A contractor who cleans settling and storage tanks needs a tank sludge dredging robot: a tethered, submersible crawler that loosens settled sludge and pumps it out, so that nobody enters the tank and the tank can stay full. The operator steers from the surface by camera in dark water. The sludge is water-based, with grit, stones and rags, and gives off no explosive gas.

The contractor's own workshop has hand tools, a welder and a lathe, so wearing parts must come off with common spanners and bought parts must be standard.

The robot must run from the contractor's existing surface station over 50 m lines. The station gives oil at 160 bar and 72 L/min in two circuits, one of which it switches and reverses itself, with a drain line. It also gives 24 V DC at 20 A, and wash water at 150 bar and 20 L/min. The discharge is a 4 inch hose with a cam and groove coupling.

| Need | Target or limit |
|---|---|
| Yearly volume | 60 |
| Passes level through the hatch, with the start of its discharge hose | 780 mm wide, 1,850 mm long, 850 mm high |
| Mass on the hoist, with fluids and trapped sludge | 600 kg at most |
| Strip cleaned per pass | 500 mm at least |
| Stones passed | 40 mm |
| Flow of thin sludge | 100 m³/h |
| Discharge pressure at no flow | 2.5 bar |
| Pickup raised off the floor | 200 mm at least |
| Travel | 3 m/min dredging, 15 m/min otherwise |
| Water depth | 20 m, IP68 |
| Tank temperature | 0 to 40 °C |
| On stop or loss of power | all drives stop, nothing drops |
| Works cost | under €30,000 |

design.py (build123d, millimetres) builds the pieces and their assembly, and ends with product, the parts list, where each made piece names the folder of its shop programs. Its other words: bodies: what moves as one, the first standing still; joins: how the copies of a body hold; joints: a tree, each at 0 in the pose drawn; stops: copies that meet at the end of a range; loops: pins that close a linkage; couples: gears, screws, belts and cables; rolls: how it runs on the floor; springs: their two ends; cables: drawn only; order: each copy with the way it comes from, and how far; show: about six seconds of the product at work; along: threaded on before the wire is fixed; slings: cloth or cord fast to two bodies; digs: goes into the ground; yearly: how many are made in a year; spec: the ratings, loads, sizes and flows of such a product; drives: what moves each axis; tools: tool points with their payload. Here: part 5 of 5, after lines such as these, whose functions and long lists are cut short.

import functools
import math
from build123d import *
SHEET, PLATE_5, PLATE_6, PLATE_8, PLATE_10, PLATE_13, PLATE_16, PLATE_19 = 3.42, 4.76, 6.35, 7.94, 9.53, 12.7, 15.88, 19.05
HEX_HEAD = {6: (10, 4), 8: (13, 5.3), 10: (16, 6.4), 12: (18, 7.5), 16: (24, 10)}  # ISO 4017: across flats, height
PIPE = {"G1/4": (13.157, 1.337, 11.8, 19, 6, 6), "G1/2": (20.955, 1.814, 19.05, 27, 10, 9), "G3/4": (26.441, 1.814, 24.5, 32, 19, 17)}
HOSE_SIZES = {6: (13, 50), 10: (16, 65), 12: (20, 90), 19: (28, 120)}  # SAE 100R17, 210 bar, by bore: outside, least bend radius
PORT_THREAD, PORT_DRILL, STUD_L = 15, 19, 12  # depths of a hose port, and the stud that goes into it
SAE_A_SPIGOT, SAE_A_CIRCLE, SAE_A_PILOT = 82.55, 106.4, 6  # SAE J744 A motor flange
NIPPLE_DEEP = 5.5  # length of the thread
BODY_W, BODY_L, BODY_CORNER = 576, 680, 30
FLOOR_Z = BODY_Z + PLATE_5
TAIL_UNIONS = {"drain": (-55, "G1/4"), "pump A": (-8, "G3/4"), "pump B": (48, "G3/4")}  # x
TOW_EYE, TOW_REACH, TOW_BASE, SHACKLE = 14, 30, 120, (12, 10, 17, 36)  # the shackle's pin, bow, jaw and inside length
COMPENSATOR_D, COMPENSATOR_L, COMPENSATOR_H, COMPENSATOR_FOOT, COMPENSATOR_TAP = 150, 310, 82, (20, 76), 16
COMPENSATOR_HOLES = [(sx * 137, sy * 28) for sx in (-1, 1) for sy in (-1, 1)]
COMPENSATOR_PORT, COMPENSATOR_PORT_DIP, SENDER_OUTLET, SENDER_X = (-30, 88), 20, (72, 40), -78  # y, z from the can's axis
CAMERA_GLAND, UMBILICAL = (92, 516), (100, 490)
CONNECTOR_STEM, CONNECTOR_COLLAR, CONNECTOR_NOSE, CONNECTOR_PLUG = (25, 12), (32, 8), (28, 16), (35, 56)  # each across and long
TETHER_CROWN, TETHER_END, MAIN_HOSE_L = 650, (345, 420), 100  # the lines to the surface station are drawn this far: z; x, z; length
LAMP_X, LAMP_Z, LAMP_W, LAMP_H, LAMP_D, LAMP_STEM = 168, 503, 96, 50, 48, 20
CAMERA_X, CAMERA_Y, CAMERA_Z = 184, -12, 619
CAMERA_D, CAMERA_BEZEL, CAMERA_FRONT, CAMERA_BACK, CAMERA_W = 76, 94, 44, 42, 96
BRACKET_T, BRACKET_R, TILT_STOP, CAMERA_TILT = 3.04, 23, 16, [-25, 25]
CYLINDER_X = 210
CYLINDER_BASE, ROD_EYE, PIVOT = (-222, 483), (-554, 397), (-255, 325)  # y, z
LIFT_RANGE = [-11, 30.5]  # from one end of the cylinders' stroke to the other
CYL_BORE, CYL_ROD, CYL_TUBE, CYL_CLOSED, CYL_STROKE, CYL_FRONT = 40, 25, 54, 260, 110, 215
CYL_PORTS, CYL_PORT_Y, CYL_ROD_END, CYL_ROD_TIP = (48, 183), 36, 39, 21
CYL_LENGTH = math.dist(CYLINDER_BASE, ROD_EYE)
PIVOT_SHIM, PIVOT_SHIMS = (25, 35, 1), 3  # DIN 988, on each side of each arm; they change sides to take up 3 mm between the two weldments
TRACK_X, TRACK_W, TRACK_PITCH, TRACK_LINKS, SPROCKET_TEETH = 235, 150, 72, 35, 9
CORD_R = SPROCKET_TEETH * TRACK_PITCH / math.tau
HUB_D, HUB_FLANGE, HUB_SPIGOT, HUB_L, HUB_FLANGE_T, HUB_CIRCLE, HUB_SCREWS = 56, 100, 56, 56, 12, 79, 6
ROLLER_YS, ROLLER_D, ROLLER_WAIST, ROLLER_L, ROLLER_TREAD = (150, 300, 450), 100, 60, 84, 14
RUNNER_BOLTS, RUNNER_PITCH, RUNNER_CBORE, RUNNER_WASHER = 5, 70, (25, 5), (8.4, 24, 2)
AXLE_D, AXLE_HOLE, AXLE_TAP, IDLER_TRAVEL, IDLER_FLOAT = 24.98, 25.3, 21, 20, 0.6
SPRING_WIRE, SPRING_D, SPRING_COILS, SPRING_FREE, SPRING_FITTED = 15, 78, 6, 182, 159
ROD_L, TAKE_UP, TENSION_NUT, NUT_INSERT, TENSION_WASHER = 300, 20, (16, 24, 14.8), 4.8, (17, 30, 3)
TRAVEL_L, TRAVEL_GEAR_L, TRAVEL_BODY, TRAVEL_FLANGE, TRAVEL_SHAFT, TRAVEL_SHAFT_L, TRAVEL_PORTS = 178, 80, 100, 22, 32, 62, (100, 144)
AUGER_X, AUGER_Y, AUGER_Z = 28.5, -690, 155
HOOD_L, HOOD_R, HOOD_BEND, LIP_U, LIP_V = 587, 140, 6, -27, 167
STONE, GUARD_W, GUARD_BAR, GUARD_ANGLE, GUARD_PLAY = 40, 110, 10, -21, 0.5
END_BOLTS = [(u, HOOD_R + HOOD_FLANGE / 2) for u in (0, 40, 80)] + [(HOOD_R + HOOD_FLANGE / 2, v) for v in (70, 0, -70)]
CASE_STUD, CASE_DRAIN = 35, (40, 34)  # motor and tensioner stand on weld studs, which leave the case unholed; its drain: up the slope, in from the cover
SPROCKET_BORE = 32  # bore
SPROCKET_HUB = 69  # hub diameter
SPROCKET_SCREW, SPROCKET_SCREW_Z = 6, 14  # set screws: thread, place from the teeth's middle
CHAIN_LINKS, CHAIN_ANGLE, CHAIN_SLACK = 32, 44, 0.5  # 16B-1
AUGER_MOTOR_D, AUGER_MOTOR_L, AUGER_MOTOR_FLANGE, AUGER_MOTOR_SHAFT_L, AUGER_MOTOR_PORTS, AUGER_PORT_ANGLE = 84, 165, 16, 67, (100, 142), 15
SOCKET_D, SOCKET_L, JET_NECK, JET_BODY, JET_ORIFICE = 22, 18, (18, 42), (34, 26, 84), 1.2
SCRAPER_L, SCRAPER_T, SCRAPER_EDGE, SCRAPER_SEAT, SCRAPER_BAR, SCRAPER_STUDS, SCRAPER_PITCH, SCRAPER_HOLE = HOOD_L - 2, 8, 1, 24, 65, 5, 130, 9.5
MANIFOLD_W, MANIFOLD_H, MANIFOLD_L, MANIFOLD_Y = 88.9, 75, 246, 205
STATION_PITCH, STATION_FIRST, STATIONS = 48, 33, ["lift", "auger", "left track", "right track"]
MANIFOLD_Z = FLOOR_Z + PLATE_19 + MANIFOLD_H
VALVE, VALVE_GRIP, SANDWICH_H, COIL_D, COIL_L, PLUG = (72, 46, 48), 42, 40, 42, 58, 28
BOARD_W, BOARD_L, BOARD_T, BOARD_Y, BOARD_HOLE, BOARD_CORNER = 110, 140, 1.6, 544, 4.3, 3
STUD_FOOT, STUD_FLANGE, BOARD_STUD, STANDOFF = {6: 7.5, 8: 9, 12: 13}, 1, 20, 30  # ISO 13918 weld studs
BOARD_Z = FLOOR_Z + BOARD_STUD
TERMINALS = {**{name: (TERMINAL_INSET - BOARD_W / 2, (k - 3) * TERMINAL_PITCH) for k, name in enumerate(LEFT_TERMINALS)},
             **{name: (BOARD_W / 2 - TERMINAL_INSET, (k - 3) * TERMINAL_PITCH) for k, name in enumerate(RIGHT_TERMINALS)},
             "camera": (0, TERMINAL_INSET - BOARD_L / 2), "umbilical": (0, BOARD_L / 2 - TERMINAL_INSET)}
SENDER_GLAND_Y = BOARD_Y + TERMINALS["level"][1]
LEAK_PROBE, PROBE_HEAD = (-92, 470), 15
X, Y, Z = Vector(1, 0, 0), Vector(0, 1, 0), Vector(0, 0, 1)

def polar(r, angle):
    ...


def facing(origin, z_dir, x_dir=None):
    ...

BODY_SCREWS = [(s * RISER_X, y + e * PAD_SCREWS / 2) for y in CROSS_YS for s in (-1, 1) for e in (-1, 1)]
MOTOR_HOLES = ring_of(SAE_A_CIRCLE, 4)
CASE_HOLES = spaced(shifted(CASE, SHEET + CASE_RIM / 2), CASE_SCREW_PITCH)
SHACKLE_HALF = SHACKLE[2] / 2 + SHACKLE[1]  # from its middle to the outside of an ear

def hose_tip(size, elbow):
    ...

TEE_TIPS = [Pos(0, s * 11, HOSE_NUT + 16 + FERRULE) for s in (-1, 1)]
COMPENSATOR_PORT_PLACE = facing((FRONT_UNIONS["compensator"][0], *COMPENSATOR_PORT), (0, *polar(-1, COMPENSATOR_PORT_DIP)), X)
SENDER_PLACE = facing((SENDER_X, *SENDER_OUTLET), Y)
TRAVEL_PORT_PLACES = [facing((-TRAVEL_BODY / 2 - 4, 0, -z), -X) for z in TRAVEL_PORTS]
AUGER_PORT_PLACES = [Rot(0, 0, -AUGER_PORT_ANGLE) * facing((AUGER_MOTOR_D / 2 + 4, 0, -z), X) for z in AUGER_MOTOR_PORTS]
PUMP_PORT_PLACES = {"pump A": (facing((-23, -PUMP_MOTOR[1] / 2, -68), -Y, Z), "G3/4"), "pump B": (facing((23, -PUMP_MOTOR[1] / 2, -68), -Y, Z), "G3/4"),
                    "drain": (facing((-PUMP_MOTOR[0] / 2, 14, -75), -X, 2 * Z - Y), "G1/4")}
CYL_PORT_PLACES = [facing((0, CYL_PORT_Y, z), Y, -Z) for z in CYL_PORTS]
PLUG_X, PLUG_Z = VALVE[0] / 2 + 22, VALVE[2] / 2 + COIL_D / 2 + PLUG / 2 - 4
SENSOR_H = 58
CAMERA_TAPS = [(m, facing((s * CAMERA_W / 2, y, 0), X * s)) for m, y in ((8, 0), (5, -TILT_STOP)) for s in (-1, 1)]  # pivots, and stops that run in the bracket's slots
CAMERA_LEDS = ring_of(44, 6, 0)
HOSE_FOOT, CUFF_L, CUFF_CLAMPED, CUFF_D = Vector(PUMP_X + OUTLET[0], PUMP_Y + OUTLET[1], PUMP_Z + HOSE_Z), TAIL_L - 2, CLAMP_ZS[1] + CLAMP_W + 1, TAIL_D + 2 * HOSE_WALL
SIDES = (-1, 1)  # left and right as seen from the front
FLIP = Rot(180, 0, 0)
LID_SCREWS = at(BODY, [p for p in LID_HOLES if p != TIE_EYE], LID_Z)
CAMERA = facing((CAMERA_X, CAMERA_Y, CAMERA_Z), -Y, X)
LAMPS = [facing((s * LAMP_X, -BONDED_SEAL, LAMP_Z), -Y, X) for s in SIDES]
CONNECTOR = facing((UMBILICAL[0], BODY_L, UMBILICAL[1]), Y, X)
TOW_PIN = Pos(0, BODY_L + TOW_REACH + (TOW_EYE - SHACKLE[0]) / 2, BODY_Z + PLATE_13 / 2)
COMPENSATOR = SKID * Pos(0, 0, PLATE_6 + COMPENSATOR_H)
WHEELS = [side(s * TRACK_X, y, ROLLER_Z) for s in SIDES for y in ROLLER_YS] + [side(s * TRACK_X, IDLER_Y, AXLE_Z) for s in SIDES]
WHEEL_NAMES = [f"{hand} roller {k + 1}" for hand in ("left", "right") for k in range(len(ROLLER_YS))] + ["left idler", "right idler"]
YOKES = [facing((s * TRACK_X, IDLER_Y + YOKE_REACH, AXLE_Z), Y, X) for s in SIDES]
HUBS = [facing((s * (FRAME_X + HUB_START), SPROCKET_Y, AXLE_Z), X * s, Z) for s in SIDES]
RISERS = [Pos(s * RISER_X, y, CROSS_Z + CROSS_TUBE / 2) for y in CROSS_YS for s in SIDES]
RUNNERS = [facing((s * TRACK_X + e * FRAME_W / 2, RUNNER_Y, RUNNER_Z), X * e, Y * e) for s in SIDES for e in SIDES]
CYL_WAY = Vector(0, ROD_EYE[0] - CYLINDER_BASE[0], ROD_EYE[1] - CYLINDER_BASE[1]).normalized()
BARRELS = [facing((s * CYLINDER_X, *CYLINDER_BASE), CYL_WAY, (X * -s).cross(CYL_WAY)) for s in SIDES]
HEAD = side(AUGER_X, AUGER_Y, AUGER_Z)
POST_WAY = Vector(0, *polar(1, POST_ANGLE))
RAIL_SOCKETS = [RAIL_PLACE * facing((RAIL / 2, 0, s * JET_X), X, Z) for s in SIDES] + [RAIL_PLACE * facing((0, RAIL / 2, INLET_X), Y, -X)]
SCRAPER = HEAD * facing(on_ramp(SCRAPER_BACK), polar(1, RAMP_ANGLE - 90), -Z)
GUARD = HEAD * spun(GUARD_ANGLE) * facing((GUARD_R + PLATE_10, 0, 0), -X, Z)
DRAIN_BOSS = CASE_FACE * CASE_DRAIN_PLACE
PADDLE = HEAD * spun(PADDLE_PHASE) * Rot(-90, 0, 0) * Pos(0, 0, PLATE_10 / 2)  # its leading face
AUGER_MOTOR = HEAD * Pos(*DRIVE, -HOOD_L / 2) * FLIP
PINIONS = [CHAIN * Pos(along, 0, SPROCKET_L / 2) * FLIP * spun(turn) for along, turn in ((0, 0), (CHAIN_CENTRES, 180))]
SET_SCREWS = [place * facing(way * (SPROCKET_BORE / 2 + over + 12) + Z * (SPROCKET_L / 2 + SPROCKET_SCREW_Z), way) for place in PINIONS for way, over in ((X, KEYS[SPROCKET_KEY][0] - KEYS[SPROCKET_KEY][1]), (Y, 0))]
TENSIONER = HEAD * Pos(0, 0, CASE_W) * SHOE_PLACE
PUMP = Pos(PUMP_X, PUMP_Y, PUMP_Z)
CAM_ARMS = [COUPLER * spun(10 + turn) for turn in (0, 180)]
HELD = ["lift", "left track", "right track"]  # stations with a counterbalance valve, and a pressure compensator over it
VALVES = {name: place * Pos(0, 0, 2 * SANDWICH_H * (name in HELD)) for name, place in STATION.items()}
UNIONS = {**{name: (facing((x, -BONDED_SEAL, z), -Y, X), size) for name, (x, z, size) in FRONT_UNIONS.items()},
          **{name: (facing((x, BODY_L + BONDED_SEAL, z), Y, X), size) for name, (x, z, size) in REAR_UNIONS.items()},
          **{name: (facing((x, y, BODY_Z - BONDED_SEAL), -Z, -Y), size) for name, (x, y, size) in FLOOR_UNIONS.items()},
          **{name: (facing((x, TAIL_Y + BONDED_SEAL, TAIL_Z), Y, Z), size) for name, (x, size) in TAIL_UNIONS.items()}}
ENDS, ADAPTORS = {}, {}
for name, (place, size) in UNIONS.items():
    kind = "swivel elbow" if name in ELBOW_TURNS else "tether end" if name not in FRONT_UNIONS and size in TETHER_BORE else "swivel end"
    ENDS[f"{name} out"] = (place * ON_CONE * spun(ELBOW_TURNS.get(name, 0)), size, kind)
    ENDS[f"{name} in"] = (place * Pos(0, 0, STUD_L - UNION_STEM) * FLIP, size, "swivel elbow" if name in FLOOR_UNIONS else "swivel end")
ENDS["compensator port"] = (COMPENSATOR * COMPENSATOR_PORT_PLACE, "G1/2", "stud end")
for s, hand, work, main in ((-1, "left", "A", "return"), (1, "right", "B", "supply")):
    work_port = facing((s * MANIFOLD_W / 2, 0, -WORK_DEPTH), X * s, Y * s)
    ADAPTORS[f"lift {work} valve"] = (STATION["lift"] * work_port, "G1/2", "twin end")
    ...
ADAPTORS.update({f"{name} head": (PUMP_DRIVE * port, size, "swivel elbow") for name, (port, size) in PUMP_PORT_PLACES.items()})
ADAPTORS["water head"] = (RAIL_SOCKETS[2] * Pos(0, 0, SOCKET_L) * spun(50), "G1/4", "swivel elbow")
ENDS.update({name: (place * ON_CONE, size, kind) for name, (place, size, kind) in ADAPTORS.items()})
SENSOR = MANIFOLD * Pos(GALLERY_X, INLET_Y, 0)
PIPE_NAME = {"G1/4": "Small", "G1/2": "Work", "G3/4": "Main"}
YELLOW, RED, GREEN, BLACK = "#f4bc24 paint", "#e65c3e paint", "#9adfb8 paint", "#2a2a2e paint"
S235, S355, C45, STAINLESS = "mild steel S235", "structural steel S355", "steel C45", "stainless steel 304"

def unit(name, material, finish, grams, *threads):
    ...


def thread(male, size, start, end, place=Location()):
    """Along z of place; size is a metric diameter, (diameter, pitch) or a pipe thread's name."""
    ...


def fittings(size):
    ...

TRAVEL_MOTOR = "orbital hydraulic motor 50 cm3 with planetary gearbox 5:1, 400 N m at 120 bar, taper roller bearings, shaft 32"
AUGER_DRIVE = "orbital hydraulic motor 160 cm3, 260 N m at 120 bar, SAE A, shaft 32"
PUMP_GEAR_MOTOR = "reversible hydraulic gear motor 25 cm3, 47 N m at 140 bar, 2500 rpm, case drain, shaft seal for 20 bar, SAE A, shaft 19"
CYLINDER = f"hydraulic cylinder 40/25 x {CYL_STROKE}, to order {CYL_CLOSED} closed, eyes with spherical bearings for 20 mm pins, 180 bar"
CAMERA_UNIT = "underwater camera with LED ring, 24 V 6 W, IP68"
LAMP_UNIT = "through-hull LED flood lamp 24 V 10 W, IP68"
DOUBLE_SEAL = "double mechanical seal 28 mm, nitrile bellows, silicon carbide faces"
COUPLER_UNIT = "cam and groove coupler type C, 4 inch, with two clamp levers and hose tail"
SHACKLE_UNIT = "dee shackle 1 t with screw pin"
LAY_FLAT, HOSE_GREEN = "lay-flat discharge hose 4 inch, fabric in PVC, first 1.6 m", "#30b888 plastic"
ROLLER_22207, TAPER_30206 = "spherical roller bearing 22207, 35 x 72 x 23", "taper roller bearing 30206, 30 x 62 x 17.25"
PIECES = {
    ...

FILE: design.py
    "Tie eye": unit("long-shank eye bolt M8 x 16, ring and collar as DIN580, 140 kg", "forged steel", "blackened steel", 48, thread(True, 8, 0, -16)),
    **{name: unit("weld stud M8 x 25, ISO 13918 PT", S235, finish, 9, thread(True, 8, STUD_FLANGE, 25)) for name, finish in (("Scraper stud", RED), ("Skid stud", BLACK))},
    "Case stud": unit(f"weld stud M12 x {CASE_STUD}, ISO 13918 RD", S235, "steel", 27, thread(True, 12, STUD_FLANGE, CASE_STUD)),
    "Probe stud": unit("weld stud M6 x 15, ISO 13918 PT", S235, "copper plated steel", 3, thread(True, 6, STUD_FLANGE, 15)),
    "Board stud": unit("tapped weld stud 6 x 20, M4 inside, ISO 13918 IT", S235, "copper plated steel", 4, thread(False, 4, BOARD_STUD, BOARD_STUD - 10)),
    "Cover standoff": unit("male-female hexagon standoff M4 x 30 + 8", "brass", "brass", 10, thread(True, 4, 0, -8), thread(False, 4, STANDOFF, STANDOFF - 10)),
    "Sprocket key": unit("parallel key DIN6885 A 10 x 8 x 50", C45, "steel", 30), "Chain key": unit("parallel key DIN6885 B 10 x 8 x 40", C45, "steel", 25),
    "Impeller key": unit("parallel key DIN6885 A 6 x 6 x 25", "stainless steel", "steel", 7), "Pump motor key": unit("parallel key DIN6885 A 6 x 6 x 20", C45, "steel", 5),
    "Pivot bush": unit("bronze bush with graphite plugs 25 x 32 x 20", "phosphor bronze", "bronze", 48),
    "Wheel seal": unit("rotary shaft seal 32 x 47 x 7, type AS, nbr", "rubber", "black rubber", 16), "Auger seal": unit("rotary shaft seal 42 x 62 x 7, pressure type BABSL, 10 bar, nbr", "rubber", "black rubber", 26),
    "Auger bearing inner": unit(ROLLER_22207, "bearing steel 100Cr6", "steel", 135), "Auger bearing outer": unit(ROLLER_22207, "bearing steel 100Cr6", "steel", 305),
    "Pump bearing inner": unit(TAPER_30206, "bearing steel 100Cr6", "steel", 154), "Pump bearing outer": unit(TAPER_30206, "bearing steel 100Cr6", "steel", 76),
    "Bearing shim": unit("shim ring DIN 988 50 x 62 x 1", "steel", "steel", 8), "Pivot shim": unit("shim ring DIN 988 25 x 35 x 1", "stainless steel", "stainless steel", 4),
    "Support ring": unit("shim ring DIN 988 56 x 72 x 0.5", "steel", "steel", 6),
    "Grease bolt": unit("greaseable hexagon bolt M12 x 20, drilled through, for an M6 nipple", "stainless steel", "stainless steel", 31, thread(True, 12, 0, -20), thread(False, 6, HEX_HEAD[12][1], 0.5)),
    "Grease nipple": unit("grease nipple M6, DIN 71412 A, straight", "stainless steel", "stainless steel", 3, thread(True, 6, 0, -NIPPLE_DEEP)),
    "Shackle": unit(SHACKLE_UNIT, "forged steel", "zinc steel", 100, thread(False, SHACKLE[0], -SHACKLE[2] / 2, -SHACKLE_HALF)),
    "Shackle pin": unit(SHACKLE_UNIT, "forged steel", "zinc steel", 48, thread(True, SHACKLE[0], -SHACKLE_HALF - 5, -2 * SHACKLE_HALF)),
    "Bearing circlip": {**unit("bore circlip DIN 472 62 x 2", "spring steel", "blackened steel", 12), "flexible": True},
    "Auger circlip": {**unit("shaft circlip DIN 471 35 x 1.5, groove 33 x 1.6", "spring steel", "blackened steel", 4), "flexible": True},
    # the seal's ceramic faces and steel spring are drawn in one with the rubber that holds them
    "Seal seat": unit("seat of a mechanical seal 28 mm, silicon carbide in a nitrile cup", "rubber NBR", "black rubber", 18), "Seal head": unit(DOUBLE_SEAL, "rubber NBR", "black rubber", 90),
    "Oil plug": unit("taper screw plug DIN906 M10 x 1", "stainless steel", "stainless steel", 4, thread(True, (10, 1), 0, -8)),
    "Compensator": unit("spring-loaded pressure compensator 4 L for oil-filled housings, 0.1 to 0.2 bar, on feet, port G1/2, with two-wire level sender 5 kOhm, 5 V", "aluminium", BLACK, 4700,
                        thread(False, "G1/2", 0, -PORT_THREAD, COMPENSATOR_PORT_PLACE), *[thread(False, 6, 0, COMPENSATOR_TAP, Pos(x, y, -COMPENSATOR_H)) for x, y in COMPENSATOR_HOLES]),
    "Fill coupling": unit("self-sealing quick coupling nipple ISO 7241 B size 10, stud G1/2 with captive seal", "stainless steel", "stainless steel", 110, thread(True, "G1/2", 0, -STUD_L)),
    "Relief valve": unit("relief valve G1/2 for oil-filled housings, opens at 0.3 bar, 30 L/min at 0.5 bar", "stainless steel", "blackened steel", 90, thread(True, "G1/2", 0, -STUD_L)),
    "Screw plug": unit("screw plug DIN908 G1/2 with sealing ring", "steel", "zinc steel", 48, thread(True, "G1/2", 0, -14)),
    "Track": unit(f"rubber track {TRACK_W} x {TRACK_PITCH} x {TRACK_LINKS}, steel cords and drive bars", "rubber", "#38383c rubber", 17000),

    "Travel motor": unit(TRAVEL_MOTOR, "cast iron", BLACK, 10400, *[thread(False, 12, 0, -TRAVEL_FLANGE, Pos(*p)) for p in MOTOR_HOLES], *[thread(False, "G1/2", 0, -PORT_THREAD, p) for p in TRAVEL_PORT_PLACES]),
    "Travel motor shaft": unit(TRAVEL_MOTOR, "steel", "steel", 850, thread(False, 10, TRAVEL_SHAFT_L, TRAVEL_SHAFT_L - 22)),
    "Auger motor": unit(AUGER_DRIVE, "cast iron", BLACK, 6200, *[thread(False, "G1/2", 0, -PORT_THREAD, p) for p in AUGER_PORT_PLACES]), "Auger motor shaft": unit(AUGER_DRIVE, "steel", "steel", 480),
    "Pump motor": unit(PUMP_GEAR_MOTOR, "cast iron", BLACK, 4800, *[thread(False, size, 0, -PORT_THREAD, p) for p, size in PUMP_PORT_PLACES.values()]), "Pump motor shaft": unit(PUMP_GEAR_MOTOR, "steel", "steel", 180),
    "Cylinder barrel": unit(CYLINDER, "steel", GREEN, 2300, *[thread(False, "G1/4", 0, -STUD_L - 2, p) for p in CYL_PORT_PLACES]),
    "Cylinder rod": unit(CYLINDER, "steel, hard chromed", "chrome", 880, thread(True, (16, 1.5), -CYL_ROD_END, -CYL_ROD_TIP)), "Rod eye": unit(CYLINDER, "steel", GREEN, 250, thread(False, (16, 1.5), -CYL_ROD_END, 2 - CYL_ROD_TIP)),
    "Chain sprocket": unit("sprocket 16B-1, 12 teeth, hub on both sides, bore 32, keyway 10", C45, "steel", 1250, *[thread(False, SPROCKET_SCREW, SPROCKET_HUB / 2, SPROCKET_BORE / 2, facing((0, 0, SPROCKET_SCREW_Z), way)) for way in (X, Y)]),
    "Chain": unit(f"roller chain 16B-1, simplex, {CHAIN_LINKS} pitches with a connecting link", "steel", "grey steel", 2200),
    **{name: unit(f"proportional solenoid valve 4/3 CETOP 3, at rest P shut and A, B open to T, 24 V 30 W, {flow} L/min at 10 bar drop, 250 bar", "cast iron", "dark grey paint", 1950) for name, flow in (("Valve", 16), ("Fine valve", 7))},
    "Stack screw": unit("socket screw M5 x 130, 12.9, of a CETOP 3 stacking kit", "steel", "blackened steel", 20, thread(True, 5, -108, -130)),
    "Flow compensator": unit("meter-in pressure compensator sandwich CETOP 3 with shuttle, holds 10 bar over the spool, 250 bar", "steel", "zinc steel", 1000),
    "Holding valve": unit("double counterbalance sandwich valve CETOP 3, 250 bar", "steel", "zinc steel", 1050),
    "Pressure sensor": unit("pressure transmitter 250 bar, 4 to 20 mA, 24 V, G1/4", "stainless steel", "stainless steel", 90, thread(True, "G1/4", 0, -STUD_L)),
    "Leak probe": unit("water leak probe, two electrodes, 5 V", "ABS", "black plastic", 10),
    "Camera": unit(CAMERA_UNIT, "stainless steel", "stainless steel", 1100, *[thread(False, m, 0, -12, place) for m, place in CAMERA_TAPS]),
    "Camera window": unit(CAMERA_UNIT, "glass", "#24262c glass", 25), "Camera LED": unit(CAMERA_UNIT, "PC", "white plastic", 1),
    "Lamp": unit(LAMP_UNIT, "aluminium", "grey paint", 450, thread(True, (LAMP_STEM, 1.5), 0, -18)), "Lamp glass": unit(LAMP_UNIT, "glass", "#8fb0a0 glass", 25),
    "Lamp seal": unit("bonded seal G1/2, nitrile", "zinc steel", "zinc steel", 4), "Lamp nut": unit("locknut M20 x 1.5", "brass", "nickel-plated", 7, thread(False, (LAMP_STEM, 1.5), 0, 4)),
    **dict.fromkeys(["Camera gland", "Sender gland"], unit("brass cable gland M16 x 1.5 with O-ring, cable 5 to 9 mm, IP68", "brass", "nickel-plated", 26, thread(True, (16, 1.5), 0, -12))),
    **dict.fromkeys(["Camera gland nut", "Sender gland nut"], unit("locknut M16 x 1.5", "brass", "nickel-plated", 3, thread(False, (16, 1.5), 0, 3))),
    "Umbilical socket": unit("underwater bulkhead connector M25 x 1.5 with O-ring and leads, 6 contacts, 20 A, keyed, oil-tight", "brass", "nickel-plated", 150, thread(True, (CONNECTOR_STEM[0], 1.5), 0, -CONNECTOR_STEM[1]),
                             thread(True, (CONNECTOR_NOSE[0], 1.5), CONNECTOR_COLLAR[1], CONNECTOR_COLLAR[1] + CONNECTOR_NOSE[1])),
    "Umbilical plug": unit("underwater cable plug with locking sleeve, 6 contacts, 20 A, keyed", "acetal (POM)", "black plastic", 60, thread(False, (CONNECTOR_NOSE[0], 1.5), 1, CONNECTOR_NOSE[1])),
    "Umbilical socket nut": unit("locknut M25 x 1.5", "brass", "nickel-plated", 9, thread(False, (25, 1.5), 0, 3.5)),
    "Jet coupling": unit("quick coupling G1/4 for pressure washers, 250 bar", "stainless steel", "chrome", 75, thread(True, "G1/4", 0, -STUD_L), thread(True, "G1/4", JET_NECK[1], JET_NECK[1] + 10)),
    "Jet nozzle": unit("rotary jet nozzle G1/4, orifice 1.2, 250 bar", "stainless steel", "#6c6e70 plastic", 260, thread(False, "G1/4", 0, 12)),
    "Cam coupler": unit(COUPLER_UNIT, "aluminium", "stainless steel", 1500), "Cam arm": unit(COUPLER_UNIT, "stainless steel", "stainless steel", 110), "Coupler gasket": unit(COUPLER_UNIT, "rubber NBR", "black rubber", 30),
    "Hose tie": unit("polyester webbing band 6 x 1.5", "fabric", "black fabric", 6),
    "Hose clamp": unit("T-bolt hose clamp 104 to 112", "stainless steel", "stainless steel", 150),
    "Discharge hose": unit(LAY_FLAT, "fabric", HOSE_GREEN, 1550), "Hose cuff": unit(LAY_FLAT, "fabric", HOSE_GREEN, 70),
    **fittings("G1/4"), **fittings("G1/2"), **fittings("G3/4"),
}


# ================================================================ bodies and joins
def some(name, count, first=1):
    return [f"{name}-{k}" for k in range(first, first + count)]


def share(name, each, index):
    """The index-th lot of `each` copies."""
    return some(name, each, 1 + each * index)


def end_copy(name):
    size, kind = ENDS[name][1:]
    return f"{PIPE_NAME[size]} {kind}-{[other for other, end in ENDS.items() if end[1:] == (size, kind)].index(name) + 1}"


def adaptor_copy(name):
    size = ADAPTORS[name][1]
    return f"{PIPE_NAME[size]} adaptor-{[other for other, adaptor in ADAPTORS.items() if adaptor[1] == size].index(name) + 1}"


def end_body(name):
    return "head" if name.endswith("head") else f"{name.split()[0]} barrel" if "cylinder" in name else "chassis"


def ends_on(body):
    return [end_copy(name) for name in ENDS if end_body(name) == body] + [adaptor_copy(name) for name in ADAPTORS if end_body(name) == body]


def wheel_piece(k, part=""):
    rollers = len(WHEELS) - 2
    return f"Roller{part}-{k + 1}" if k < rollers else f"Idler{part}-{k - rollers + 1}"


HANDS = ("left", "right")
SUCTION_WALLS = ["Right suction wall-1", "Left suction wall-1"]
HEAD_WELDMENT = ["Hood-1", "Hood flange-1", "Case plate-1", "Upper case band-1", "Lower case band-1", "Case rim-1", "Jet rail-1", *SUCTION_WALLS, "Suction floor-1", "Pump seat-1", "Scraper seat-1",
                 *some("Post", 2), *some("Rail cap", 2), *some("Rail socket", 3), *some("Rail rib", 2), *some("Arm", 2), *some("Scraper stud", SCRAPER_STUDS), *some("Guard seat", 2), *some("Case stud", 4), "Drain boss-1"]
BODIES = {
    "chassis": ["Body floor-1"],
    **{name: [wheel_piece(k), *share("Wheel bearing outer", 2, k), *share("Wheel seal", 2, k)] for k, name in enumerate(WHEEL_NAMES)},
    **{f"{hand} sprocket": [f"{name}-{k + 1}" for name in ("Travel motor shaft", "Sprocket key", "Sprocket hub", "Track sprocket", "Hub washer", "Hub lock washer", "Hub bolt")] + share("Sprocket screw", HUB_SCREWS, k) for k, hand in enumerate(HANDS)},
    **{f"{hand} yoke": [*[f"{name}-{k + 1}" for name in ("Yoke back", "Spring guide", "Idler axle", "Idler spacer")], *share("Yoke leg", 2, k), *[f"{name}-{len(WHEELS) - 1 + k}" for name in ("Axle bolt", "Grease bolt", "Grease nipple")],
                        *[c for name in ("Wheel bearing inner", "Seal sleeve", "Axle O-ring", "Axle washer") for c in share(name, 2, len(WHEELS) - 2 + k)]] for k, hand in enumerate(HANDS)},
    **{f"{hand} barrel": [f"Cylinder barrel-{k + 1}", *ends_on(f"{hand} barrel")] for k, hand in enumerate(HANDS)},
    **{f"{hand} rod": [f"Cylinder rod-{k + 1}", f"Rod eye-{k + 1}"] for k, hand in enumerate(HANDS)},
    "head": [*HEAD_WELDMENT, *some("Pivot bush", 2), *some("Cylinder pin", 2, 3), *some("Pin washer", 2, 3), *some("Pin nut", 2, 3), *some("Eye spacer", 4), "End plate-1", *some("End plate bolt", len(END_BOLTS)),
             "Case gasket-1", "Case cover-1", *some("Case bolt", len(CASE_HOLES)), *some("Jet coupling", 2), *some("Jet nozzle", 2), "Scraper lip-1", "Scraper bar-1", *some("Scraper nut", SCRAPER_STUDS),
             *some("Bearing housing", 2), *some("Auger seal", 4), *some("Support ring", 2), *some("Auger bearing outer", 2), *some("Grease nipple", 2, len(WHEELS) + 1), "Bearing retainer-1", "Cap gasket-1", "Bearing cap-1", *some("Housing bolt", 8), "Auger motor-1",
             "Stone guard-1", *some("Guard screw", 2), "Screw plug-5",
             *some("Auger motor nut", 2), "Chain-1", "Pump casing-1", *some("Casing screw", 4), "Wear plate-1", "Wear plate O-ring-1", *some("Seal seat", 2), *some("Oil plug", 2), "Bearing barrel-1", "Barrel O-ring-1", "Pump motor O-ring-1",
             "Tensioner slide-1", "Tensioner block-1", "Tensioner shoe-1", *some("Tensioner washer", 2), *some("Tensioner nut", 2), "Seal retainer-1", *some("Pump bearing outer", 2),
             "Bearing shim-1", "Bearing circlip-1", *some("Barrel screw", 4), "Pump motor-1", *some("Pump motor screw", 2), "Outlet gasket-1", "Outlet adapter-1", *some("Adapter screw", 4), "Cam coupler-1", *some("Cam arm", 2), "Coupler gasket-1",
             "Hose cuff-1", *some("Hose clamp", 2), *ends_on("head")],
    "auger": ["Auger core-1", "Right flight-1", "Left flight-1", "Paddle-1", "Paddle blade-1", "Paddle clamp-1", *some("Paddle bolt", 2), "Idle stub-1", "Drive stub-1", *some("Auger sleeve", 2),
              *some("Auger bearing inner", 2), "Auger circlip-1", "Chain sprocket-1", "Chain key-1", *some("Sprocket set screw", 2)],
    "auger drive": ["Auger motor shaft-1", "Chain sprocket-2", "Chain key-2", *some("Sprocket set screw", 2, 3)],
    "impeller": ["Impeller-1", "Pump shaft-1", "Impeller key-1", "Impeller washer-1", "Impeller lock washer-1", "Impeller bolt-1", "Seal head-1", *some("Pump bearing inner", 2), "Pump motor shaft-1", "Pump motor key-1"],
    "shackle": ["Shackle-1", "Shackle pin-1"],
    "camera": ["Camera-1", "Camera window-1", *some("Camera LED", len(CAMERA_LEDS)), *some("Tilt washer", 2), *some("Tilt screw", 2), *some("Tilt stop screw", 2)],
}


def joined(how, base, *others):
    return [[other, base, how] for other in others]


# Welds are MAG fillets, tight round the body, the chain case and the jet rail; studs are set by a stud welder. The hood's flange is welded from behind, and each spring guide
#   in a chamfer that is dressed flush, so that end plate and spring lie flat; beads and chamfers are not drawn
# The auger's stubs are butt-welded through the core's whole wall, and dressed flush before the flights go on; the beads that fill their bevels are not drawn
# Screws without a lock washer or lock nut are set with thread locker, which also seals the bearing housings' tapped holes; the flanges of auger motor and bearing housings
#   lie in liquid gasket; chain case, bearing housings, bearing barrel and wheels are packed with grease. None of these, nor the oil in the body and round the pump's seals, is drawn
JOINS = [
    *joined("weld", "Body floor-1", "Front wall-1", "Rear wall-1", *some("Bolster", 2), *some("Manifold foot", 2), *some("Board stud", 4), "Probe stud-1", "Tail plate-1", "Tow lug-1"),
    *joined("weld", "Front wall-1", "Rear wall-1", "Lid flange-1", "Camera shelf-1", *[c for name in ("Outer lug", "Inner lug", "Cheek", "Pivot lug") for c in some(name, 2)]),
    *joined("weld", "Rear wall-1", "Lid flange-1", *some("Rear lug", 2), "Tow lug-1", "Filler boss-1"), ["Filler boss-2", "Lid-1", "weld"],
    *[j for k in (1, 2) for j in (
        *joined("weld", f"Lug web-{k}", f"Outer lug-{k}", f"Inner lug-{k}"),
        *joined("weld", f"Inner frame plate-{k}", *some("Cross tube", 2), f"Frame top-{k}", f"Spring seat-{k}", *share("Motor rib", 2, k - 1)),
        *joined("weld", "Cross tube-2", f"Motor rib-{2 * k}"),
        *joined("weld", f"Outer frame plate-{k}", f"Frame top-{k}", f"Spring seat-{k}"),
        *joined("weld", f"Cross tube-{k}", *share("Riser", 2, k - 1), *share("Skid stud", 2, k - 1)),
        *joined("weld", f"Yoke back-{k}", f"Spring guide-{k}", *share("Yoke leg", 2, k - 1)),
        *joined("weld", f"Post-{k}", f"Arm-{k}"),
        *joined("weld", f"Rail rib-{k}", "Jet rail-1", "Hood-1"),
        *joined("weld", SUCTION_WALLS[k - 1], "Suction floor-1", "Pump seat-1"),
        *joined("press", f"Arm-{k}", f"Pivot bush-{k}"),
        *joined("press", f"Bearing housing-{k}", f"Auger bearing outer-{k}", *share("Auger seal", 2, k - 1)),
        *joined("clamp", "Hose cuff-1", f"Hose clamp-{k}"),
        *joined("clamp", "Outlet adapter-1", f"Cam arm-{k}"))],
    *[[f"Body pad-{k}", f"Riser-{k}", "weld"] for k in range(1, len(RISERS) + 1)],
    *[j for k in range(len(WHEELS)) for j in joined("press", wheel_piece(k), *share("Wheel bearing outer", 2, k), *share("Wheel seal", 2, k))],
    *joined("weld", "Case plate-1", "Upper case band-1", "Lower case band-1", "Hood-1", *some("Case stud", 4)), ["Drain boss-1", "Lower case band-1", "weld"],
    *joined("weld", "Case rim-1", "Upper case band-1", "Lower case band-1"),
    *joined("weld", "Hood-1", "Hood flange-1", *SUCTION_WALLS, "Suction floor-1", "Pump seat-1", "Scraper seat-1", *some("Guard seat", 2), *some("Arm", 2), *some("Post", 2)),
    *joined("weld", "Scraper seat-1", *some("Scraper stud", SCRAPER_STUDS)),
    *joined("weld", "Tensioner block-1", "Tensioner slide-1", "Tensioner shoe-1"),
    [*SUCTION_WALLS, "weld"],
    *joined("weld", "Jet rail-1", *some("Rail cap", 2), *some("Rail socket", 3)),
    *joined("weld", "Auger core-1", "Right flight-1", "Left flight-1", "Paddle-1", "Idle stub-1", "Drive stub-1"),
    *joined("press", "Drive stub-1", "Auger sleeve-1", "Auger bearing inner-1"), *joined("press", "Idle stub-1", "Auger sleeve-2", "Auger bearing inner-2"),
    *joined("press", "Pump shaft-1", *some("Pump bearing inner", 2), "Seal head-1"),
    ["Seal seat-1", "Pump casing-1", "press"], ["Seal seat-2", "Bearing barrel-1", "press"],
    *joined("clamp", "Cam coupler-1", "Hose cuff-1", "Discharge hose-1"),  # one hose, drawn as its clamped end and its free length
    ["Hose tie-1", "Discharge hose-1", "tie"], ["Hose tie-1", "Tie eye-1", "tie"],
]


def hinge(name, on, moves, point, axis=X, **more):
    return {"name": name, "type": "hinge", "on": on, "moves": moves, "at": tuple(point), "axis": tuple(axis), **more}


JOINTS = [
    *[hinge(f"{hand} track", "chassis", f"{hand} sprocket", hub.position) for hand, hub in zip(HANDS, HUBS)],
    *[{"name": f"{hand} recoil", "type": "slide", "on": "chassis", "moves": f"{hand} yoke", "at": tuple(yoke.position), "axis": tuple(Y), "range": [0, IDLER_TRAVEL]} for hand, yoke in zip(HANDS, YOKES)],
    *[hinge(name, name.replace("idler", "yoke") if "idler" in name else "chassis", name, wheel.position) for name, wheel in zip(WHEEL_NAMES, WHEELS)],
    hinge("lift", "chassis", "head", (0, *PIVOT), -X, range=LIFT_RANGE),  # its counterbalance valve holds it where it is set
    *[hinge(f"{hand} cylinder swing", "chassis", f"{hand} barrel", barrel.position, -X) for hand, barrel in zip(HANDS, BARRELS)],
    *[{"name": f"{hand} cylinder", "type": "slide", "on": f"{hand} barrel", "moves": f"{hand} rod", "at": tuple(barrel.position), "axis": tuple(CYL_WAY),
       "range": [CYL_CLOSED - CYL_LENGTH, CYL_CLOSED + CYL_STROKE - CYL_LENGTH]} for hand, barrel in zip(HANDS, BARRELS)],
    hinge("auger", "head", "auger", HEAD.position),
    hinge("auger drive", "head", "auger drive", AUGER_MOTOR.position),
    hinge("impeller", "head", "impeller", PUMP.position, -Z),
    hinge("shackle", "chassis", "shackle", TOW_PIN.position, Z, slack=True),
    hinge("camera tilt", "chassis", "camera", CAMERA.position, -X, range=CAMERA_TILT, holds_by=["Camera bracket-1", "Camera-1"]),
]


# ================================================================ order of assembly
def put(names, way=None, travel=60):
    names = [names] if isinstance(names, str) else names
    return {"put": names, "from": tuple(way), "travel": travel} if way is not None else {"put": names}


def bring(names, *moves):
    """By several straight moves, listed from its place outward."""
    return {**put(names), "path": [tuple(move) for move in moves if move.length > 0.01]}


def through_hatch(name, place, first):
    """Down through the body's hatch, along to its place, and the last stretch along its own axis."""
    y = (place.position + first).Y
    return bring(name, first, Y * (min(max(y, 80), BODY_L - 80) - y), Z * 300)


def axis_of(place):
    return Plane(place).z_dir


def group(name, *steps):
    return {"group": name, "steps": list(steps)}


def screw_on(*names):
    """Hose ends, each after its adaptor if it has one."""
    steps = []
    for name in names:
        place, inside = ENDS[name][0], name.endswith(" in") and name.removesuffix(" in") not in TAIL_UNIONS
        steps += [put(adaptor_copy(name), axis_of(place), 16)] if name in ADAPTORS else []
        steps.append(through_hatch(end_copy(name), place, axis_of(place) * 16) if inside else put(end_copy(name), axis_of(place), 16))
    return steps


def union_steps(name):
    place, size = UNIONS[name]
    k, out = [other for other, union in UNIONS.items() if union[1] == size].index(name) + 1, axis_of(place)
    locknut = f"{PIPE_NAME[size]} union nut-{k}"
    return [put(f"{PIPE_NAME[size]} union seal-{k}", out, 20), put(f"{PIPE_NAME[size]} union-{k}", out, 35), put(locknut, -out, 40) if name in TAIL_UNIONS else through_hatch(locknut, place, out * -40)]


def bearing(name, k):
    return [f"{name} bearing inner-{k}", f"{name} bearing outer-{k}"]


def wheel_group(k):
    first, second = 2 * k + 1, 2 * k + 2
    return group(WHEEL_NAMES[k], put(wheel_piece(k)), put(bearing("Wheel", first), X, 30), put(wheel_piece(k, " spacer"), -X, 70), put(bearing("Wheel", second), -X, 30),
                 *[step for n, way in ((first, X), (second, -X)) for step in (
                     put(f"Wheel seal-{n}", way, 20), group(f"sleeve {n}", put(f"Seal sleeve-{n}"), put(f"Axle O-ring-{n}", way, 10)), put(f"@sleeve {n}", way, 20))])


def axle_steps(k):
    out = X * math.copysign(1, WHEELS[k].position.X)
    return [put(wheel_piece(k, " axle"), out, 115),
            put(f"Axle washer-{2 * k + 1}", X, 25), put(f"Axle washer-{2 * k + 2}", -X, 25), put(f"Axle bolt-{k + 1}", -out, 25), put(f"Grease bolt-{k + 1}", out, 25), put(f"Grease nipple-{k + 1}", out, 10)]


def track_steps(k):
    n, out, idler = k + 1, X * SIDES[k], len(WHEELS) - 2 + k
    rollers = range(k * len(ROLLER_YS), (k + 1) * len(ROLLER_YS))
    return [group(f"yoke {n}", put(f"Yoke back-{n}"), put(share("Yoke leg", 2, k), -Y), put(f"Spring guide-{n}", Y), put(f"Tension bolt-{n}", -Y, ROD_L + 10),
                  *[put(name, Y, ROD_L) for name in (f"Recoil spring-{n}", f"Spring collar-{n}", f"Preload nut-{n}", f"Tension nut-{2 * n - 1}", f"Tension washer-{2 * n - 1}")]),
            put(f"@yoke {n}", -Y, 500), put(f"Tension washer-{2 * n}", Y, 55), put(f"Tension nut-{2 * n}", Y, 55),
            wheel_group(idler), put(f"@{WHEEL_NAMES[idler]}", -Y, 200), *axle_steps(idler),
            *[step for r in rollers for step in (wheel_group(r), put(f"@{WHEEL_NAMES[r]}", -Z, 100), *axle_steps(r))],
            *[put(names, axis_of(RUNNERS[j]), 30) for j in (2 * k, 2 * k + 1) for names in (f"Track slide-{j + 1}", share("Slide washer", RUNNER_BOLTS, j), share("Slide bolt", RUNNER_BOLTS, j))],
            group(f"travel motor {n}", put([f"Travel motor-{n}", f"Travel motor shaft-{n}"]), put(f"Sprocket key-{n}", Z, 20), *screw_on(*[f"{HANDS[k]} track {line} motor" for line in "AB"])),
            bring(f"@travel motor {n}", out * -(SAE_A_PILOT + 2), Y * 260), put(share("Travel motor bolt", 4, k), out, 70),
            group(f"sprocket {n}", put(f"Sprocket hub-{n}"), put(f"Track sprocket-{n}", out), put(share("Sprocket screw", HUB_SCREWS, k), out, 40)),
            put(f"@sprocket {n}", out, 110), put(f"Hub washer-{n}", out, 30), put(f"Hub lock washer-{n}", out, 30), put(f"Hub bolt-{n}", out, 40),
            {"put": [f"Track-{n}"], "in_place": "wound"}]  # the endless track is levered on while the tension nuts hold the idler back


def housing_group(n, out):
    return group(f"auger bearing {n}", put(f"Bearing housing-{n}"), put(f"Auger seal-{2 * n - 1}", out, 50), put(f"Auger seal-{2 * n}", out, 40), put(f"Support ring-{n}", out, 30), put(bearing("Auger", n), out, 30))


JET_WAY, SCRAPER_OUT = axis_of(RAIL_SOCKETS[0]), axis_of(SCRAPER)
ORDER = [
    put(some("Cross tube", 2)), put("Inner frame plate-1", -X), put("Inner frame plate-2", X), put(some("Motor rib", 4), Y, 400), put(some("Riser", 4), Z), put(some("Body pad", 4), Z), put(some("Skid stud", 4), -Z),
    *[step for n, out in ((1, -X), (2, X)) for step in (put([f"Frame top-{n}", f"Spring seat-{n}"], out), put(f"Outer frame plate-{n}", out))],
    *track_steps(0), *track_steps(1),

    group("body", put("Body floor-1"), put([*some("Bolster", 2), "Tail plate-1"], -Z), put([*some("Manifold foot", 2), *some("Board stud", 4), "Probe stud-1"], Z), put("Front wall-1", Z), put("Rear wall-1", Z), put("Lid flange-1", Z),
          put([*some("Pivot lug", 2), *some("Inner lug", 2), "Camera shelf-1"], -Y), put(some("Lug web", 2), -Y), put(some("Outer lug", 2), -Y), put(some("Cheek", 2), -Y), put([*some("Rear lug", 2), "Tow lug-1", "Filler boss-1"], Y),
          put("Fill coupling-1", Y, 20), put(some("Hose saddle", 2), -Z), put(some("Saddle washer", 4), -Z), put(some("Saddle screw", 4), -Z),
          *[step for n, s in enumerate(SIDES, 1) for step in (
              group(f"lamp {n}", put([f"Lamp-{n}", f"Lamp glass-{n}"]), put(f"Lamp seal-{n}", Y, 25)), bring(f"@lamp {n}", Y * -20, X * -100 * s, Z * 150), bring(f"Lamp nut-{n}", Y * 100, Z * 100))],
          put("Sender gland-1", -Z, 20), put("Sender gland nut-1", Z, 300),
          *[step for name in UNIONS for step in union_steps(name)], *screw_on(*[f"{name} out" for name in UNIONS], *[f"{name} in" for name in TAIL_UNIONS]),
          put("Camera gland-1", -Y, 20), bring("Camera gland nut-1", Y * 100, Z * 100), put("Umbilical socket-1", Y, 20), bring("Umbilical socket nut-1", Y * -100, Z * 100)),
    put("@body", Z, 200), *[bring(f"{name}-{n}", Z * -32, Y * (30 if n % 2 == 0 else -30), Z * -200) for n in range(1, len(BODY_SCREWS) + 1) for name in ("Body washer", "Body bolt")],
    group("compensator", put("Skid plate-1"), put("Compensator-1", Z), put(some("Compensator screw", 4), -Z, 25), *screw_on("compensator port")),
    put("@compensator", -Z, 220), put(some("Skid washer", 4), -Z, 40), put(some("Skid nut", 4), -Z, 40),
    group("manifold", put("Manifold-1"), put(some("Screw plug", 2), -Y, 20), put(some("Screw plug", 2, 3), Y, 20), put("Pressure sensor-1", Z, 20), *screw_on(*[name for name in ENDS if name.endswith("valve")])),
    put("@manifold", Z, 260), put(some("Manifold screw", 4), Z, 260), put("Valve-1", Z, 200),
    *[put(some(name, len(HELD)), Z, 200) for name in ("Holding valve", "Flow compensator", "Fine valve")], put([*some("Valve screw", 4), *some("Stack screw", 12)], Z, 200),
    *[put(names, Z, 300) for names in ("Leak probe-1", "Probe nut-1", "Driver board-1", some("Cover standoff", 4), "Board cover-1", some("Cover screw", 4))],
    *screw_on(*sorted((f"{name} in" for name in UNIONS if name not in [*TAIL_UNIONS, "compensator"]), key=lambda name: (ENDS[name][0].position.Z, -ENDS[name][0].position.Y))),

    group("jet rail", put("Jet rail-1"), put("Rail cap-1", -X), put("Rail cap-2", X), put(some("Rail socket", 2), JET_WAY), put("Rail socket-3", axis_of(RAIL_SOCKETS[2]))),
    group("auger", put("Auger core-1"), put("Idle stub-1", X), put("Drive stub-1", -X), put("Right flight-1", X, 280), put("Left flight-1", -X, 320), put("Paddle-1", Z),
          put("Auger sleeve-1", -X, 100), put("Auger sleeve-2", X), *[put(names, axis_of(PADDLE), 30) for names in ("Paddle blade-1", "Paddle clamp-1", some("Paddle bolt", 2))]),
    group("tensioner", put("Tensioner slide-1"), put("Tensioner block-1", -X), put("Tensioner shoe-1", -X)),
    housing_group(1, -X), housing_group(2, X),
    group("auger motor", put(["Auger motor-1", "Auger motor shaft-1"]), put("Chain key-2", Plane(PINIONS[1]).x_dir, 20)),
    group("pump rotor", put("Pump shaft-1"), put(bearing("Pump", 1), -Z, 130), put(bearing("Pump", 2), Z, 30)),
    group("pump cartridge", put("Bearing barrel-1"), put("@pump rotor", Z, 220), put("Bearing shim-1", Z, 30), put("Bearing circlip-1", Z, 30), put("Barrel O-ring-1", -Z, 20), put("Seal seat-2", -Z, 100), put("Seal head-1", -Z, 100)),
    group("pump motor", put(["Pump motor-1", "Pump motor shaft-1"]), put("Pump motor key-1", X, 20), put("Pump motor O-ring-1", -Z, 50)),
    group("wear plate", put("Wear plate-1"), put("Wear plate O-ring-1", Z, 20)),
    group("pump", put("Pump casing-1"), put("Seal seat-1", Z, 90), put("Seal retainer-1", Z, 90), put(some("Oil plug", 2), Y, 20), put("@pump cartridge", Z, 130), put(some("Barrel screw", 4), Z, 130),
          bring("Impeller key-1", X * 10, Z * -90), put("Impeller-1", -Z, 100), put("Impeller washer-1", -Z), put("Impeller lock washer-1", -Z), put("Impeller bolt-1", -Z), put("@wear plate", -Z, 30),
          put("@pump motor", Z, 50), put(some("Pump motor screw", 2), Z, 110), *screw_on(*[f"{name} head" for name in PUMP_PORT_PLACES]),
          put("Outlet gasket-1", Z, 200), put("Outlet adapter-1", Z, 200), put(some("Adapter screw", 4), Z, 100)),
    group("head", put("Case plate-1"), put(some("Case stud", 2), X), put(some("Case stud", 2, 3), -X), put("Upper case band-1", -X), put("Lower case band-1", -X), put("Case rim-1", -X),
          put("Drain boss-1", axis_of(DRAIN_BOSS)), put("Hood-1", X), put("Hood flange-1", X), put(some("Guard seat", 2), -axis_of(GUARD)),
          put("Scraper seat-1", -Z), put(some("Scraper stud", SCRAPER_STUDS), SCRAPER_OUT), put("Suction floor-1", Y), *[put(wall, Y) for wall in SUCTION_WALLS], put("Pump seat-1", Z, 200), bring(some("Arm", 2), X * 16, Y * 60),
          put(some("Rail rib", 2), Z), put(some("Post", 2), Z), put("@jet rail", Z), put(some("Pivot bush", 2), X, 30),
          put("Scraper lip-1", SCRAPER_OUT, 30), put("Scraper bar-1", SCRAPER_OUT, 20), put(some("Scraper nut", SCRAPER_STUDS), SCRAPER_OUT, 18),
          put("Stone guard-1", axis_of(GUARD), 200), put(some("Guard screw", 2), axis_of(GUARD), 200), put("Screw plug-5", axis_of(DRAIN_BOSS), 20),
          put("@auger bearing 1", -X, 100), put("Bearing retainer-1", -X, 70), put(share("Housing bolt", 4, 0), -X, 70), put("@auger", X, 700), put("Auger circlip-1", -X, 70),
          put("End plate-1", X), put(some("End plate bolt", len(END_BOLTS)), X, 25), put("@auger bearing 2", X), put("Cap gasket-1", X, 20), put("Bearing cap-1", X, 20), put(share("Housing bolt", 4, 1), X, 30),
          put(some("Grease nipple", 2, len(WHEELS) + 1), -Y, 20),
          bring("@auger motor", X * (AUGER_MOTOR_SHAFT_L + CASE_STUD + 4), Y * 70, Z * 200), bring("Auger motor nut-1", X * 42, Y * 40, Z * 200), bring("Auger motor nut-2", X * 200, Y * 30, Z * 200),
          put("Chain key-1", -X), put(some("Chain sprocket", 2), -X, 50),
          *[bring(f"Sprocket set screw-{n}", axis_of(place) * 20, X * -40) for n, place in enumerate(SET_SCREWS, 1)],
          bring("@tensioner", Plane(TENSIONER).y_dir * -20, X * -80), put(some("Tensioner washer", 2), -X), put(some("Tensioner nut", 2), -X), {"put": ["Chain-1"], "in_place": "wound"},  # closed by its connecting link
          put("Case gasket-1", -X, 20), put("Case cover-1", -X, 20), put(some("Case bolt", len(CASE_HOLES)), -X, 20),
          put(some("Jet coupling", 2), JET_WAY, 20), put(some("Jet nozzle", 2), JET_WAY, 20), *screw_on("water head"), put("@pump", Z, 350), put(some("Casing screw", 4), Z, 120),
          *screw_on("auger A head", "auger B head")),
    put("@head", -Y, 300), *[put(share("Pivot shim", 4, k), Z, 60) for k in range(PIVOT_SHIMS)], put("Pivot pin-1", -X, 70), put("Pivot pin-2", X, 70), *[bring(f"{name}-{n}", way * 45, Z * 300) for name in ("Pivot washer", "Pivot nut") for n, way in ((1, X), (2, -X))],
    put(some("Eye spacer", 4), POST_WAY, 50),
    *[step for n, hand in enumerate(HANDS, 1) for step in (
        group(f"{hand} cylinder", put([f"Cylinder barrel-{n}", f"Cylinder rod-{n}"]), put(f"Rod eye-{n}", CYL_WAY, 30)), put(f"@{hand} cylinder", CYL_WAY.cross(X), 150))],
    *[bring(some(name, 4), X * move, Y * 25, Z * 200) for name, move in (("Cylinder pin", 70), ("Pin washer", -17), ("Pin nut", -14))],
    *screw_on(*[f"{hand} cylinder {line}" for hand in HANDS for line in "AB"]),
    group("lid", put("Lid-1"), put("Filler boss-2", Z)), put("Lid gasket-1", Z), put("@lid", Z), put([*some("Lid screw", len(LID_SCREWS)), "Tie eye-1", "Relief valve-1"], Z, 25),
    put("Umbilical plug-1", Y, 20), put("Shackle-1", Y), put("Shackle pin-1", Z),
    put("Camera bracket-1", Z), put(some("Bracket screw", 2), Z, 25), put(["Camera-1", "Camera window-1", *some("Camera LED", len(CAMERA_LEDS))], Z, 100),
    *[put(names, way, 20) for n, way in ((1, -X), (2, X)) for names in (f"Tilt washer-{n}", [f"Tilt screw-{n}", f"Tilt stop screw-{n}"])],
    group("discharge", put(["Cam coupler-1", "Coupler gasket-1"]), put(["Hose cuff-1", "Discharge hose-1"], Z, 80), put("Hose clamp-1", Z, 100), put("Hose clamp-2", Z, 100)), put("@discharge", Z, 80),
    *[put(f"Cam arm-{n}", Plane(place).x_dir, 40) for n, place in enumerate(CAM_ARMS, 1)], {"put": ["Hose tie-1"], "in_place": "tied"},
]


# ================================================================ hoses and leads
def run(d, finish, start, end, leads, *corners, radius=0):
    """From one mouth (body, place) to another: straight out of each by its lead, and round every corner at `radius`, or a little over three diameters."""
    (first, a), (last, b) = start, end
    points = [a.position, a.position + axis_of(a) * leads[0], *map(Vector, corners), b.position + axis_of(b) * leads[1], b.position]
    points = [p for p, before in zip(points, [None] + points) if before is None or (p - before).length > 1]
    ways = [(q - p).normalized() for p, q in zip(points, points[1:])]
    through = [(points[0], ways[0])]
    for corner, into, out in zip(points[1:], ways, ways[1:]):
        reach = max(radius, 3.05 * d) * math.tan(math.radians(into.get_angle(out)) / 2)
        through += [stop for stop in ((corner - into * reach, into), (corner + out * reach, out)) if min((stop[0] - p).length for p in (through[-1][0], points[-1])) > d / 2]
    through.append((points[-1], ways[-1]))
    return {"d": d, "finish": finish, "through": [[last if p.Y < PIVOT[0] + 40 or k == len(through) - 1 else first, tuple(p), tuple(way)] for k, (p, way) in enumerate(through)]}


def mouth(name, tail=None):
    place, size, kind = ENDS[name]
    return end_body(name), place * (hose_tip(size, "elbow" in kind) if tail is None else TEE_TIPS[tail])


def hose(a, b, leads, *corners, tail=None, finish="black rubber"):
    d, radius = HOSE_SIZES[PIPE[ENDS[b][1]][4]]
    return run(d, finish, mouth(a, tail), mouth(b), leads, *corners, radius=radius)


def terminal(name):
    x, y = TERMINALS[name]
    return "chassis", facing((x, BOARD_Y + y, BOARD_Z + BOARD_T + 3), X * math.copysign(1, x) if x else Y * math.copysign(1, y))


def lead(d, start, name, leads, *corners):
    """A lead that comes down beside the board's cover and into its terminal."""
    end = terminal(name)[1]
    over = end.position + axis_of(end) * leads[1]
    return run(d, "dark grey plastic", start, terminal(name), leads, *corners, (over.X, over.Y, corners[-1][2]))


def coil_lead(name, s):
    plug = VALVES[name] * facing((s * (PLUG_X + PLUG / 2), 0, PLUG_Z), X * s)
    out, level = 66 - 7 * STATIONS.index(name), 410 + 12 * STATIONS.index(name)
    return lead(5, ("chassis", plug), f"{name} {'ab'[s > 0]}", (out, 32), (plug.position.X + s * out, MANIFOLD_Y + MANIFOLD_L, level))


def tether(d, finish, start, y, crown, radius=0):
    """The first length of a line to the surface station: it turns up at y behind the body, and arches away to the right."""
    end = "chassis", facing((TETHER_END[0], y, TETHER_END[1] + crown[1] - TETHER_CROWN), (-0.7, 0, 0.7))
    return run(d, finish, start, end, (y - start[1].position.Y, 0), (crown[0], y, crown[1]), radius=radius)


def trailing(d, finish, start):
    """The first length of such a line that leaves straight back."""
    return run(d, finish, start, ("chassis", start[1] * Pos(0, 0, MAIN_HOSE_L) * FLIP), (0, 0))

# Oil: 160 bar, 72 L/min from the station, which has the relief valves and filters, by 50 m hoses. The pump motor has a DN19 pair of its own (59 L/min, 140 bar at the motor with warm oil),
#   which the station switches and reverses, and a DN10 case drain to the tank (under 5 bar with cold oil). A DN12 pair feeds the manifold's galleries. Its four valves feed the auger (10 L/min),
#   both tracks (1.2 each at 3 m/min, 6 at 15) and the lift (3) by DN10 hoses; the cylinders' branches are DN6. Tracks and lift have 7 L/min spools, each held at 10 bar by its own
#   compensator, so that the flow follows the coil's current whatever the load: 3 to 15 m/min are 17 to 83 % of the spool, and 23 to 116 r/min of the geared motors.
# Water: 150 bar, 20 L/min by a DN10 hose, then DN6 through the body to the jet rail; 130 bar reach the nozzles.
# 24 V, 20 A from the station, set to 27 V for the drop in 50 m of umbilical (2 x 2.5 mm2, a CAN pair, a video pair), by its plug to the board's 10 A fuse. Ten low-side switches, each proof against
#   a short, drive eight valve coils (1.25 A each, measured, 2 x 0.75 mm2, four at a time) and the two lamps (0.8 A). The camera (0.25 A) takes 24 V and hands its video pair through;
#   it has a resettable fuse of its own (0.5 A), and so has each lamp (0.75 A), so that a fault outside leaves the drives alive.
#   The pressure transmitter is a 4 to 20 mA input; the leak probe and the compensator's level sender are 5 V inputs.
# 5 V, 0.5 A for controller, amplifiers and CAN transceiver from the board's converter, which bears 72 V; the suppressor clamps at 45 V. The CAN pair has a suppressor of its own at the socket.
# The stop button is on the station: it drops the oil pump's contactor and the 24 V, so springs centre every valve and the counterbalance valves hold head and tracks.
# Only the first length of each line to the station is drawn. Beyond it all are bound, with slack, to an 8 mm wire rope, whose eye lies in the shackle and takes the drag
CABLES = [
    *[c for s, hand, line, main in ((-1, "left", "A", "return"), (1, "right", "B", "supply")) for c in (
        hose(f"left track {line} valve", f"left track {line} in", (80, 10)),
        hose(f"right track {line} valve", f"right track {line} in", (50, 30), (s * 170, 470, 390)),
        hose(f"{main} valve", f"{main} in", (135, 20)),
        hose(f"lift {line} valve", f"{hand} lift {line} in", (65, 15), tail=1),
        hose(f"{hand} lift A out", f"{hand} cylinder A", (15, 15), (s * 110, -145, 425)),
        hose(f"{hand} lift B out", f"{hand} cylinder B", (10, 15), (s * 140, -200, 350)),
        hose(f"pump {line} in", f"pump {line} head", (550, 215)))],
    hose("lift A valve", "right lift A in", (80, 45), (-150, 150, 400), tail=0), hose("lift B valve", "left lift B in", (38, 46), (187, 145, 360), tail=0),
    hose("auger A valve", "auger A in", (100, 10)), hose("auger B valve", "auger B in", (55, 55), (170, 175, 310)),
    hose("auger A out", "auger A head", (10, 10), (-165, -270, 395)), hose("auger B out", "auger B head", (25, 110), (-115, -250, 390)),
    hose("left track A out", "left track A motor", (56, 95)), hose("left track B out", "left track B motor", (60, 95)),
    hose("right track A out", "right track A motor", (45, 95)), hose("right track B out", "right track B motor", (170, 105)),
    hose("drain in", "drain head", (555, 110), (-85, -120, 300)),
    hose("compensator port", "compensator out", (80, 92)),
    hose("water inlet in", "water in", (60, 40), (-5, 460, 532), (-5, 190, 532), finish="grey rubber"),
    hose("water out", "water head", (40, 35), (105, -160, 335), (150, -330, 300), finish="grey rubber"),
    *[coil_lead(name, s) for name in STATIONS for s in SIDES],
    *[lead(6, ("chassis", lamp * Pos(0, 0, -18) * FLIP), f"{hand} lamp", (40, 32), (s * 150, 140, 518), (s * 150, 440, 518)) for s, hand, lamp in zip(SIDES, HANDS, LAMPS)],
    lead(5, ("chassis", SENSOR * Pos(0, 0, SENSOR_H)), "pressure", (30, 32), (40, 490, MANIFOLD_Z + SENSOR_H + 30)),
    run(3, "dark grey plastic", ("chassis", facing((LEAK_PROBE[0] - PROBE_HEAD, LEAK_PROBE[1], FLOOR_Z + 14), Z)), terminal("leak"), (11, 25)),
    run(5, "dark grey plastic", ("chassis", COMPENSATOR * SENDER_PLACE), terminal("level"), (SENDER_GLAND_Y - (COMPENSATOR * SENDER_PLACE).position.Y, TERMINALS["level"][0] - SENDER_X)),
    lead(7, ("camera", CAMERA * facing((-CAMERA_D / 2, 0, -32), -X)), "camera", (52, 24), (CAMERA_GLAND[0], -48, CAMERA_Z), (CAMERA_GLAND[0], -48, CAMERA_GLAND[1]), (CAMERA_GLAND[0], 60, CAMERA_GLAND[1]), (28, 190, 528), (28, 410, 528)),
    run(12, "dark grey plastic", terminal("umbilical"), ("chassis", CONNECTOR * Pos(0, 0, -CONNECTOR_STEM[1]) * FLIP), (48, 98), (20, 656, 410)),
    tether(12, "#5a82b8 plastic", ("chassis", CONNECTOR * Pos(0, 0, CONNECTOR_COLLAR[1] + CONNECTOR_PLUG[1])), 790, (UMBILICAL[0], TETHER_CROWN + 30)),
    tether(HOSE_SIZES[10][0], "#e4e6e8 rubber", mouth("water inlet out"), 810, (140, TETHER_CROWN), HOSE_SIZES[10][1]),
    *[trailing(HOSE_SIZES[hose_bore][0], "black rubber", mouth(f"{name} out")) for name, hose_bore in (("supply", 12), ("return", 12), ("pump A", 19), ("pump B", 19), ("drain", 10))],
    trailing(8, "zinc steel", ("shackle", TOW_PIN * facing((0, SHACKLE[0] / 2 + SHACKLE[3] + SHACKLE[1], 0), Y))),
]

product = {
    "name": "Tank sludge dredging robot",
    "yearly": 60,
    "pieces": PIECES,
    "bodies": BODIES,
    "joins": JOINS,
    "joints": JOINTS,
    "loops": [{"between": [f"{hand} rod", "head"], "at": (s * CYLINDER_X, *ROD_EYE), "axis": (1, 0, 0)} for s, hand in zip(SIDES, HANDS)],
    "couples": [{"follows": "auger drive", "drive": "auger", "between": ["Chain sprocket-2", "Chain sprocket-1"], "belt": "Chain-1"},
                *[{"follows": name, "drive": f"{name.split()[0]} track", "between": [wheel_piece(k), f"Track sprocket-{HANDS.index(name.split()[0]) + 1}"], "belt": f"Track-{HANDS.index(name.split()[0]) + 1}"}
                  for k, name in enumerate(WHEEL_NAMES)]],
    "stops": [{"joint": f"{hand} recoil", "at": at_mm, "between": [f"{name}-{n}" for name in pair]} for n, hand in enumerate(HANDS, 1)
              for pair, at_mm in ((("Tension bolt", "Yoke back"), 0), (("Spring guide", "Spring collar"), IDLER_TRAVEL))],
    "springs": [{"copy": f"Recoil spring-{n}", "from": [f"{hand} yoke", tuple(yoke.position + Y * PLATE_16)], "to": ["chassis", tuple(yoke.position + Y * (PLATE_16 + SPRING_FITTED))]}
                for n, (hand, yoke) in enumerate(zip(HANDS, YOKES), 1)],
    "rolls": {"along": [0, -1, 0], "wheels": []},
    "slings": [["Discharge hose-1", "head", "chassis"]],
    "drives": [*[{"joint": f"{hand} track", "by": [f"Travel motor-{n}", f"Travel motor shaft-{n}"], "rated": 400, "peak": 530, "speed": 139} for n, hand in enumerate(HANDS, 1)],  # 15 m/min
               {"joint": "lift", "by": ["Cylinder barrel-1", "Cylinder rod-1"], "rated": 2400, "peak": 3200, "speed": 8},  # both cylinders pull, at 120 and 160 bar; one is named
               {"joint": "auger", "by": ["Auger motor-1", "Auger motor shaft-1"], "rated": 260, "peak": 340, "speed": 360},
               {"joint": "impeller", "by": ["Pump motor-1", "Pump motor shaft-1"], "rated": 47, "peak": 54, "speed": 13200}],  # 2200 r/min: 22.5 m/s at the vanes' tips, for 25.7 m of head at no flow
    "tools": [{"on": "Hood-1", "at": (AUGER_X, AUGER_Y, AUGER_Z), "payload_kg": 20}],  # the sludge in hood, pump and hose
    "cables": CABLES,
    "order": ORDER,
    "show": [{"move": {"lift": 28}, "seconds": 1.2}, {"move": {"lift": 0, "auger": 180, "impeller": 720}, "seconds": 1.2},
             {"move": {"roll": math.radians(240) * CORD_R, "left track": 240, "right track": 240, "auger": 1080, "impeller": 4320}, "seconds": 2.6, "steady": True}, {"move": {"lift": 20, "roll": math.radians(160) * CORD_R, "left track": 160, "right track": 160}, "seconds": 1}],
    "digs": ["Scraper lip-1"],
    "spec": {"grams": 400000,
             "volts": 24, "watts": 150, "ip": 68,  # the watts are those of coils, lamps and camera; the drives take 19 kW in oil
             "loads": [{"joint": "auger", "newton_metres": 260}, {"in": "Pump casing-1", "bar": 2.5}, {"in": "Jet rail-1", "bar": 150}, {"in": "Manifold-1", "bar": 160}],
             "flows": [{"of": "water with sludge", "bar": 2.5, "in": (AUGER_X, AUGER_Y + HOOD_R + 30, AUGER_Z + polar(HOOD_R, GUARD_ANGLE)[1]), "out": tuple(HOSE_FOOT + Z * CUFF_L), "bore": 40}]},
}
